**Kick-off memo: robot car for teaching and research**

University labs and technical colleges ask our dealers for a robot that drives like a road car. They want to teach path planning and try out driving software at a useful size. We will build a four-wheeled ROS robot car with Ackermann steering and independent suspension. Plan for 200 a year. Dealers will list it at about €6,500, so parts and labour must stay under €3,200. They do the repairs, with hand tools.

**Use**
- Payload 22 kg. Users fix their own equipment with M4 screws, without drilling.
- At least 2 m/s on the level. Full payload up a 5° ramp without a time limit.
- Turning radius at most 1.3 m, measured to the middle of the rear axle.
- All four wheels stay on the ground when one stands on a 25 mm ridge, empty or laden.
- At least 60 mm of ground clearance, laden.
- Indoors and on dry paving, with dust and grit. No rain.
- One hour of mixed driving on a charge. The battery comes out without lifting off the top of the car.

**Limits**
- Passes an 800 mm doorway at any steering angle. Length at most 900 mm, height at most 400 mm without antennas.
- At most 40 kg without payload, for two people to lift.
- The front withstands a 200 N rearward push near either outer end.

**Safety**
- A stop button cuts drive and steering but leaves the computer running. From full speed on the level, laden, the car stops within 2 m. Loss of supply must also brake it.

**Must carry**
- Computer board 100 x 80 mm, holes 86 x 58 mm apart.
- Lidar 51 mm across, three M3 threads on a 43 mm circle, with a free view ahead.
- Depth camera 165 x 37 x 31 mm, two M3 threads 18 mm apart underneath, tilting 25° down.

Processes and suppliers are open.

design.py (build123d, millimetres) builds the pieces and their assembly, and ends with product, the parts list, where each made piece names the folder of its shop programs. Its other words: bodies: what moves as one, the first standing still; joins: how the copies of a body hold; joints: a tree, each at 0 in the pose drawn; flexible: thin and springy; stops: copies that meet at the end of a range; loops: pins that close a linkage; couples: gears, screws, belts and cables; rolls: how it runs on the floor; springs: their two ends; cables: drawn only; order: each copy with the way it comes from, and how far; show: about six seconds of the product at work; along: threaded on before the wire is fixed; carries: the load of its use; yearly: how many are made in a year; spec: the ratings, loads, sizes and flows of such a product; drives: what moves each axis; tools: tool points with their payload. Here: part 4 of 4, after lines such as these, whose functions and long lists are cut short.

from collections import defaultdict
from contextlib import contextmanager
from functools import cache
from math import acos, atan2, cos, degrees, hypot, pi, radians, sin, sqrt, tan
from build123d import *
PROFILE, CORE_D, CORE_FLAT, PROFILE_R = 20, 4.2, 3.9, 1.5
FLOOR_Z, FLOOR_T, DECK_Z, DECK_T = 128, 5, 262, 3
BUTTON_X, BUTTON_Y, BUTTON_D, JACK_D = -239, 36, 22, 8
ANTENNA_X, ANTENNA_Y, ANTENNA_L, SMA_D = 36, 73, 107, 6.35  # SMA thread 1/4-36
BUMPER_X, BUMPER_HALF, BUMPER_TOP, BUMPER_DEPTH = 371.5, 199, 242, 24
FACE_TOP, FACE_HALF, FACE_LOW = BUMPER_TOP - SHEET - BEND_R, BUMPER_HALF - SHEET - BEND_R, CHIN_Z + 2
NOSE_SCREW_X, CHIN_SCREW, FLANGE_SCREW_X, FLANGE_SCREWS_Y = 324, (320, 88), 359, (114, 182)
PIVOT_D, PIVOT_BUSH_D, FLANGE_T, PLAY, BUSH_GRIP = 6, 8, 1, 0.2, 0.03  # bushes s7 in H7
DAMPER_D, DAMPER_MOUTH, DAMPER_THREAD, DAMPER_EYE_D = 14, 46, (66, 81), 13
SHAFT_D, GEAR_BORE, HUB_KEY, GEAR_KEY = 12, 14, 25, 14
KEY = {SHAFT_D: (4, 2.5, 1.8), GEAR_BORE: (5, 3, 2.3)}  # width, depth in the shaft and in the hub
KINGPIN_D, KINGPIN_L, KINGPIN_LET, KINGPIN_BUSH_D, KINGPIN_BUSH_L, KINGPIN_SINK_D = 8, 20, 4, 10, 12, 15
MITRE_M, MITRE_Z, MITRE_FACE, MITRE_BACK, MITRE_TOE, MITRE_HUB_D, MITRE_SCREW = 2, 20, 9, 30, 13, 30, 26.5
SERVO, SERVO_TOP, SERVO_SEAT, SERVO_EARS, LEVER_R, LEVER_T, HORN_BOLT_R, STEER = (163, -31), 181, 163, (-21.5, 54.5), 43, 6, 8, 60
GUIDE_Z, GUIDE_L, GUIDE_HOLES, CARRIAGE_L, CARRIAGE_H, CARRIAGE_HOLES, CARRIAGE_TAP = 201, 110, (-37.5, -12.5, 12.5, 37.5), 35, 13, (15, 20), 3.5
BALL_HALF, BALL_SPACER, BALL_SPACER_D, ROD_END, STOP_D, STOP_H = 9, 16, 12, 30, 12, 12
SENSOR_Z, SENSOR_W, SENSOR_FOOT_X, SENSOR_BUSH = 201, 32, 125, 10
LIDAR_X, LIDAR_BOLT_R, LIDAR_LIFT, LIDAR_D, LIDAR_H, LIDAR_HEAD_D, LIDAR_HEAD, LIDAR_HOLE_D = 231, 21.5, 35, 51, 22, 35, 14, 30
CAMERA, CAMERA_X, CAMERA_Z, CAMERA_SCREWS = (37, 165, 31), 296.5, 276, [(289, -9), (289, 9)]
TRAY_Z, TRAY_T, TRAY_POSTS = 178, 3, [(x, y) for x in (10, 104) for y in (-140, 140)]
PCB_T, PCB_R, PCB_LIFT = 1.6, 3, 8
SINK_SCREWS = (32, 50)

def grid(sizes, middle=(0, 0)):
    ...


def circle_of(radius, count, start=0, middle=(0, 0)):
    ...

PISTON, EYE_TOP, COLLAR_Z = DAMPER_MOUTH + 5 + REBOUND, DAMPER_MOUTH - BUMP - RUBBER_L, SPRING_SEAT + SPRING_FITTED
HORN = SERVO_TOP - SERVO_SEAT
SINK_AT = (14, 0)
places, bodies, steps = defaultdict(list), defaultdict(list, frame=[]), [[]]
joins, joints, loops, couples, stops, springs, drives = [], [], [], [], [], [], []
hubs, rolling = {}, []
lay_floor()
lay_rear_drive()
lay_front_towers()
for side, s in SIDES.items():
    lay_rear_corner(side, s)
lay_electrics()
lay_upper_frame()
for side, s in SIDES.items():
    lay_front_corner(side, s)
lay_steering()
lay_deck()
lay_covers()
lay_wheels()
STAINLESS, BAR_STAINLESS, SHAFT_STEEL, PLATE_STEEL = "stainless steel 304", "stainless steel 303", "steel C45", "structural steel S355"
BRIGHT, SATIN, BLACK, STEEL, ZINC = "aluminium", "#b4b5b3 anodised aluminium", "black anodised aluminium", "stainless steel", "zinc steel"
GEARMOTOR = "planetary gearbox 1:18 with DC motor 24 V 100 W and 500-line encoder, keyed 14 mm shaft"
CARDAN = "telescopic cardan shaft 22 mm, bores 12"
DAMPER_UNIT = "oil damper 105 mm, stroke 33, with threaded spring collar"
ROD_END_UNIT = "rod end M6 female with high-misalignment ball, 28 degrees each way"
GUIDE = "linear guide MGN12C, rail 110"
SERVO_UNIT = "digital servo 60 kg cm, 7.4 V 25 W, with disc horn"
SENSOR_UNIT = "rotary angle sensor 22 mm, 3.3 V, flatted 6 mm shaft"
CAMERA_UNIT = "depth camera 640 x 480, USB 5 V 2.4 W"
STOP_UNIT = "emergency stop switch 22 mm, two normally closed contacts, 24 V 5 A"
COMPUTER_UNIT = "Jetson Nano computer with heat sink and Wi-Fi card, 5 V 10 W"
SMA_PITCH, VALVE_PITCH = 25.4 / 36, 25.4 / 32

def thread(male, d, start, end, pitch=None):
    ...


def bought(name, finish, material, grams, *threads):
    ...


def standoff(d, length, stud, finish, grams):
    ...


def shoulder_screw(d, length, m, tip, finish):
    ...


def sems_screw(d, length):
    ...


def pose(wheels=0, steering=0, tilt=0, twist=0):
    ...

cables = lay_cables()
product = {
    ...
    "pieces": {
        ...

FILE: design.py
        "Motor rotor": bought(GEARMOTOR, "copper", "steel", 620),
        "Encoder": bought(GEARMOTOR, "black plastic", "ABS", 40),
        "Mitre gear": bought("mitre gear module 2, 20 teeth, case-hardened, bore 14 with keyway", "blackened steel", "case-hardening steel 16MnCr5", 75,
                             thread(False, 4, (MITRE_HUB_D / 2, 0, MITRE_SCREW), (GEAR_BORE / 2 + KEY[GEAR_BORE][2], 0, MITRE_SCREW))),
        "Pinion shim": bought("shim ring DIN 988 14 x 20 x 0.5", "steel", "steel", 0.6),
        "Bearing shim": bought("shim ring DIN 988 20 x 28 x 0.5", "steel", "steel", 1.2),
        "Grease nipple": bought("grease nipple DIN 71412 A M6", ZINC, "steel", 3, thread(True, 6, (0, 0, 0), (0, 0, -5.5))),
        "Cardan yoke": bought(CARDAN, "blackened steel", "steel", 38),
        "Cardan cross": bought(CARDAN, "blackened steel", "steel", 13),
        "Cardan sleeve": bought(CARDAN, "blackened steel", "steel", 149),
        "Cardan plunger": bought(CARDAN, "blackened steel", "steel", 91),
        "Damper cylinder": bought(DAMPER_UNIT, "aluminium", "aluminium", 18, thread(True, DAMPER_D, *[(0, 0, z) for z in DAMPER_THREAD], 1)),
        "Damper rod": bought(DAMPER_UNIT, "chrome", "steel", 7, thread(True, 4, (0, 0, EYE_TOP + 1), (0, 0, EYE_TOP - 7))),
        "Spring collar": bought(DAMPER_UNIT, "aluminium", "aluminium", 3, thread(False, DAMPER_D, (0, 0, COLLAR_Z - 2), (0, 0, COLLAR_Z + 5), 1)),
        "Damper eye": bought("damper eye M4 with spring seat", "aluminium", "aluminium", 7, thread(False, 4, (0, 0, EYE_TOP), (0, 0, EYE_TOP - 8))),
        "Bump rubber": bought("bump rubber 10 x 6 for a 4 mm rod", "black rubber", "rubber NBR", 0.5),
        "Rod end": bought(ROD_END_UNIT, ZINC, "steel", 18, thread(False, 6, (ROD_END, 0, 0), (ROD_END - 14, 0, 0))),
        "Rod end ball": bought(ROD_END_UNIT, "chrome", "steel", 9),
        "Guide rail": bought(GUIDE, "steel", "steel", 69),
        "Carriage": bought(GUIDE, "steel", "steel", 34, *[thread(False, 3, (x, y, CARRIAGE_H), (x, y, CARRIAGE_H - CARRIAGE_TAP)) for x, y in grid(CARRIAGE_HOLES)]),
        "Servo": bought(SERVO_UNIT, "#8a1c28 paint", "aluminium", 148),
        "Servo horn": bought(SERVO_UNIT, "aluminium", "aluminium", 10, *[thread(False, 3, (x, y, HORN), (x, y, HORN - 3)) for x, y in circle_of(HORN_BOLT_R, 4, 45)]),
        "Angle sensor": bought(SENSOR_UNIT, "black plastic", "PBT-GF30", 18, thread(True, SENSOR_BUSH, (0, 0, 0), (0, 0, -8), 0.75)),
        "Sensor shaft": bought(SENSOR_UNIT, STEEL, "stainless steel 303", 5),
        "Lidar": bought("lidar 360 degrees, 25 m, 10 Hz, USB 5 V 1.8 W", "black plastic", "PC", 60, *[thread(False, 3, (x, y, 0), (x, y, 7)) for x, y in circle_of(LIDAR_BOLT_R, 3, 180)]),
        "Camera": bought(CAMERA_UNIT, "#2b2b2d plastic", "ABS", 290, *[thread(False, 3, (x - CAMERA_X, y, 0), (x - CAMERA_X, y, 6)) for x, y in CAMERA_SCREWS]),
        "Camera window": bought(CAMERA_UNIT, "black plastic", "PC", 6),
        "Camera lens": bought(CAMERA_UNIT, "#4a4d55 plastic", "glass", 1),
        "Stop switch": bought(STOP_UNIT, STEEL, "stainless steel 304", 45, thread(True, BUTTON_D, (0, 0, 0), (0, 0, -16), 1)),
        "Stop cap": bought(STOP_UNIT, "#f03a22 plastic", "ABS", 12),
        "Power button": bought("latching push switch 22 mm, 24 V 20 A", STEEL, "stainless steel 304", 35, thread(True, BUTTON_D, (0, 0, 0), (0, 0, -16), 1)),
        "Button nut": bought("panel nut M22x1", STEEL, "brass", 5, thread(False, BUTTON_D, (0, 0, 0), (0, 0, 3), 1)),
        "Charging socket": {"bought": "JACK 5.5x2.1"},
        "Socket nut": {"bought": "ISO4035 M8x1"},
        "Socket cap": bought("dust cap for a 5.5 mm socket", "black rubber", "rubber", 1),
        "Antenna socket": bought("SMA bulkhead socket with coaxial lead", "brass", "brass", 4, thread(True, SMA_D, (0, 0, 12), (0, 0, 0), SMA_PITCH)),
        "Antenna nut": bought("SMA nut 1/4-36", "brass", "brass", 0.4, thread(False, SMA_D, (0, 0, 0), (0, 0, 2), SMA_PITCH)),
        "Antenna": bought("Wi-Fi rod antenna 2.4 and 5 GHz, SMA", "black plastic", "TPE", 9, thread(False, SMA_D, (0, 0, 0), (0, 0, 5), SMA_PITCH)),
        "Battery": bought("lithium battery pack 22.2 V 5 Ah 15 A with protection board and thermistor", "#1f3fb5 plastic", "PVC", 660),
        "Battery pad": bought("self-adhesive foam pad 100 x 40 x 3", "black foam", "foam", 1),
        "Relay": bought("power relay 24 V coil 1.8 W, contact 40 A, with coil diode", "#23306e plastic", "PA6", 35),
        "Splitter": bought("lever terminal block 2 x 6 poles 32 A", "#f0602a plastic", "PA6", 40),
        "Fuse holder": bought("blade fuse holder with fuse 15 A 32 V", "black plastic", "PA6", 15),
        "Control fuse holder": bought("blade fuse holder with fuse 5 A 32 V", "black plastic", "PA6", 15),
        "Charge fuse holder": bought("blade fuse holder with fuse 5 A 32 V", "black plastic", "PA6", 15),
        "Power connector": bought("keyed latching connector pair, 4 poles 20 A, with adhesive mount", "black plastic", "PA6", 18),
        "Stop connector": bought("keyed latching connector pair, 4 poles 5 A, with adhesive mount", "black plastic", "PA6", 7),
        "Receiver": bought("radio receiver 2.4 GHz 6 channels, 5 V 0.2 W", "black plastic", "ABS", 10),
        "Computer board": bought(COMPUTER_UNIT, "#14301f plastic", "FR4", 65, *[thread(False, 2.5, (x, y, PCB_T + 6), (x, y, PCB_T + 1)) for x, y in grid(SINK_SCREWS, SINK_AT)]),
        "Computer heat sink": bought(COMPUTER_UNIT, BLACK, "aluminium", 55),
        "Computer ports": bought(COMPUTER_UNIT, "steel", "steel", 20),
        "Edge guard": bought("self-adhesive grommet strip for 4 mm plate, 145 long", "black rubber", "rubber", 4),
        "Deck grommet": bought("grommet for a 30 mm hole in 5 mm plate", "black rubber", "rubber", 2),
        "Cable clip": bought("self-adhesive cable clip for 12 mm", "black plastic", "PA6", 1.5),
        "Corner bracket": bought("corner bracket 28 x 28 for profile 20", "aluminium", "aluminium A380", 14),
        "T-nut": bought("T-slot nut M4 for slot 6", ZINC, "steel", 2.5, thread(False, 4, (0, 0, -0.6), (0, 0, -5.4))),
        "Servo standoff": standoff(4, SERVO_SEAT - FLOOR_Z, 6, "brass", 12),
        "Tray standoff": standoff(4, TRAY_Z - FLOOR_Z, 6, "brass", 18),
        "Board standoff": standoff(3, PCB_LIFT, 4, "brass", 2),
        "Computer standoff": standoff(2.5, PCB_LIFT, 4, "brass", 1),
        "Lidar standoff": standoff(3, LIDAR_LIFT, 6, "blackened steel", 8),
        "Pivot bush": bought("flanged plain bush 6 x 8 x 10", "bronze", "sintered bronze", 2),
        "Kingpin bush": bought("flanged plain bush 8 x 10 x 12", "bronze", "sintered bronze", 3),
        "Shoulder screw 6x20": shoulder_screw(PIVOT_D, 20, 5, 9.5, "blackened steel"),
        "Shoulder screw 6x35": shoulder_screw(PIVOT_D, 35, 5, 9.5, "blackened steel"),
        "Shoulder screw 6x55": shoulder_screw(PIVOT_D, 55, 5, 9.5, "blackened steel"),
        "Shoulder screw 6x75": shoulder_screw(PIVOT_D, 75, 5, 9.5, "blackened steel"),
        "Shoulder screw 6x80": shoulder_screw(PIVOT_D, 80, 5, 9.5, "blackened steel"),
        "Shoulder screw 6x100": shoulder_screw(PIVOT_D, 100, 5, 9.5, "blackened steel"),
        "Kingpin": shoulder_screw(KINGPIN_D, KINGPIN_L, 6, 11, "blackened steel"),
        "Damper screw": sems_screw(5, 20),
        "Outer ring 6002": {"bought": "BEARING 6002"},  # all bearings are sealed on both sides (2RS) and have clearance C3, since both rings are pressed
        "Inner ring 6002": {"bought": "BEARING 6002"},
        "Outer ring 6001": {"bought": "BEARING 6001"},
        "Inner ring 6001": {"bought": "BEARING 6001"},
        "Hub key": bought("parallel key DIN 6885 A 4 x 4 x 25", "steel", "steel C45", 3),
        "Gear key": bought("parallel key DIN 6885 A 5 x 5 x 14", "steel", "steel C45", 2.5),
        "Cross pin": bought("spring pin ISO 8752 4 x 22", "blackened steel", "spring steel", 1.3),
        "Circlip": {**bought("internal circlip DIN 472 32 x 1.2", "blackened steel", "spring steel", 2.5), "flexible": True},
        "Sems screw M3x10": sems_screw(3, 10),
        "Sems screw M4x8": sems_screw(4, 8),
        "Sems screw M4x10": sems_screw(4, 10),
        "Sems screw M5x16": sems_screw(5, 16),
        "Thumb screw": bought("knurled thumb screw DIN 464 M4 x 8", STEEL, STAINLESS, 8, thread(True, 4, (0, 0, 0), (0, 0, -8))),
        "Washer M6": {"bought": "ISO7089 M6", "finish": STEEL},
        "Set screw": {"bought": "ISO4026 M4x5", "finish": "blackened steel"},
        "Link rod": {"bought": "ROD M6x30", "finish": STEEL},
        "Jam nut": {"bought": "ISO4035 M6", "finish": STEEL},
        "Sensor nut": {"bought": "ISO4035 M10x0.75", "finish": STEEL},
        "Lock nut M4": {"bought": "ISO10511 M4", "finish": STEEL},
        "Lock nut M5": {"bought": "ISO7040 M5", "finish": STEEL},
        "Lock nut M6": {"bought": "ISO7040 M6", "finish": STEEL},
        "Lock nut M12": {"bought": "ISO7040 M12", "finish": STEEL},
        "Washer M12": {"bought": "ISO7089 M12", "finish": STEEL},
        "Wave washer": {"bought": "DIN137 M4", "finish": STEEL},
        "Button screw M6x25": {"bought": "ISO7380 M6x25", "finish": "blackened steel"},
        "Countersunk screw M4x12": {"bought": "ISO10642 M4x12", "finish": STEEL},
        **{piece: {"bought": piece.replace("Screw", "ISO4762"), "finish": "blackened steel" if "M6" in piece else STEEL} for piece in places if piece.startswith("Screw")},
    },
    "bodies": dict(bodies),
    "joins": joins,  # every screw in a tapped hole of the running gear is set with medium thread locker, which isn't listed
    "joints": joints,
    "loops": loops,
    "couples": couples,
    "stops": stops,
    "springs": springs,
    "drives": drives,
    "rolls": {"along": [1, 0, 0], "wheels": rolling, "driven_by": "rear left wheel"},  # both rear wheels drive, each by its own motor
    "tools": [{"on": "Deck-1", "at": [-30, 0, DECK_Z + PROFILE], "payload_kg": 22}],
    "carries": [{"on": ["Side rail-4", "Side rail-6"], "newtons": 216}],
    "cables": cables,
    "order": steps[0],
    "show": [
        {"move": pose(wheels=200), "seconds": 1.2},
        {"move": pose(wheels=200, steering=STEER), "seconds": 0.7},
        {"move": pose(wheels=200, steering=-STEER), "seconds": 1.1},
        {"move": pose(wheels=200, tilt=20), "seconds": 0.6},
        {"move": pose(wheels=200, tilt=20, twist=16), "seconds": 0.6},
        {"move": pose(wheels=200, tilt=20, twist=-16), "seconds": 0.7},
        {"move": pose(wheels=200), "seconds": 0.5},
        {"move": pose(), "seconds": 1.2},
    ],
    "spec": {"size": [766, 671, None], "grams": 35170, "volts": 22.2, "watts": 310,  # 6 A for each motor and 2 A for the rest
             "loads": [{"on": "Bumper-1", "newtons": 200, "way": [-1, 0, 0], "at": [BUMPER_X, FLANGE_SCREWS_Y[1], FACE_TOP - 4]}]},
}
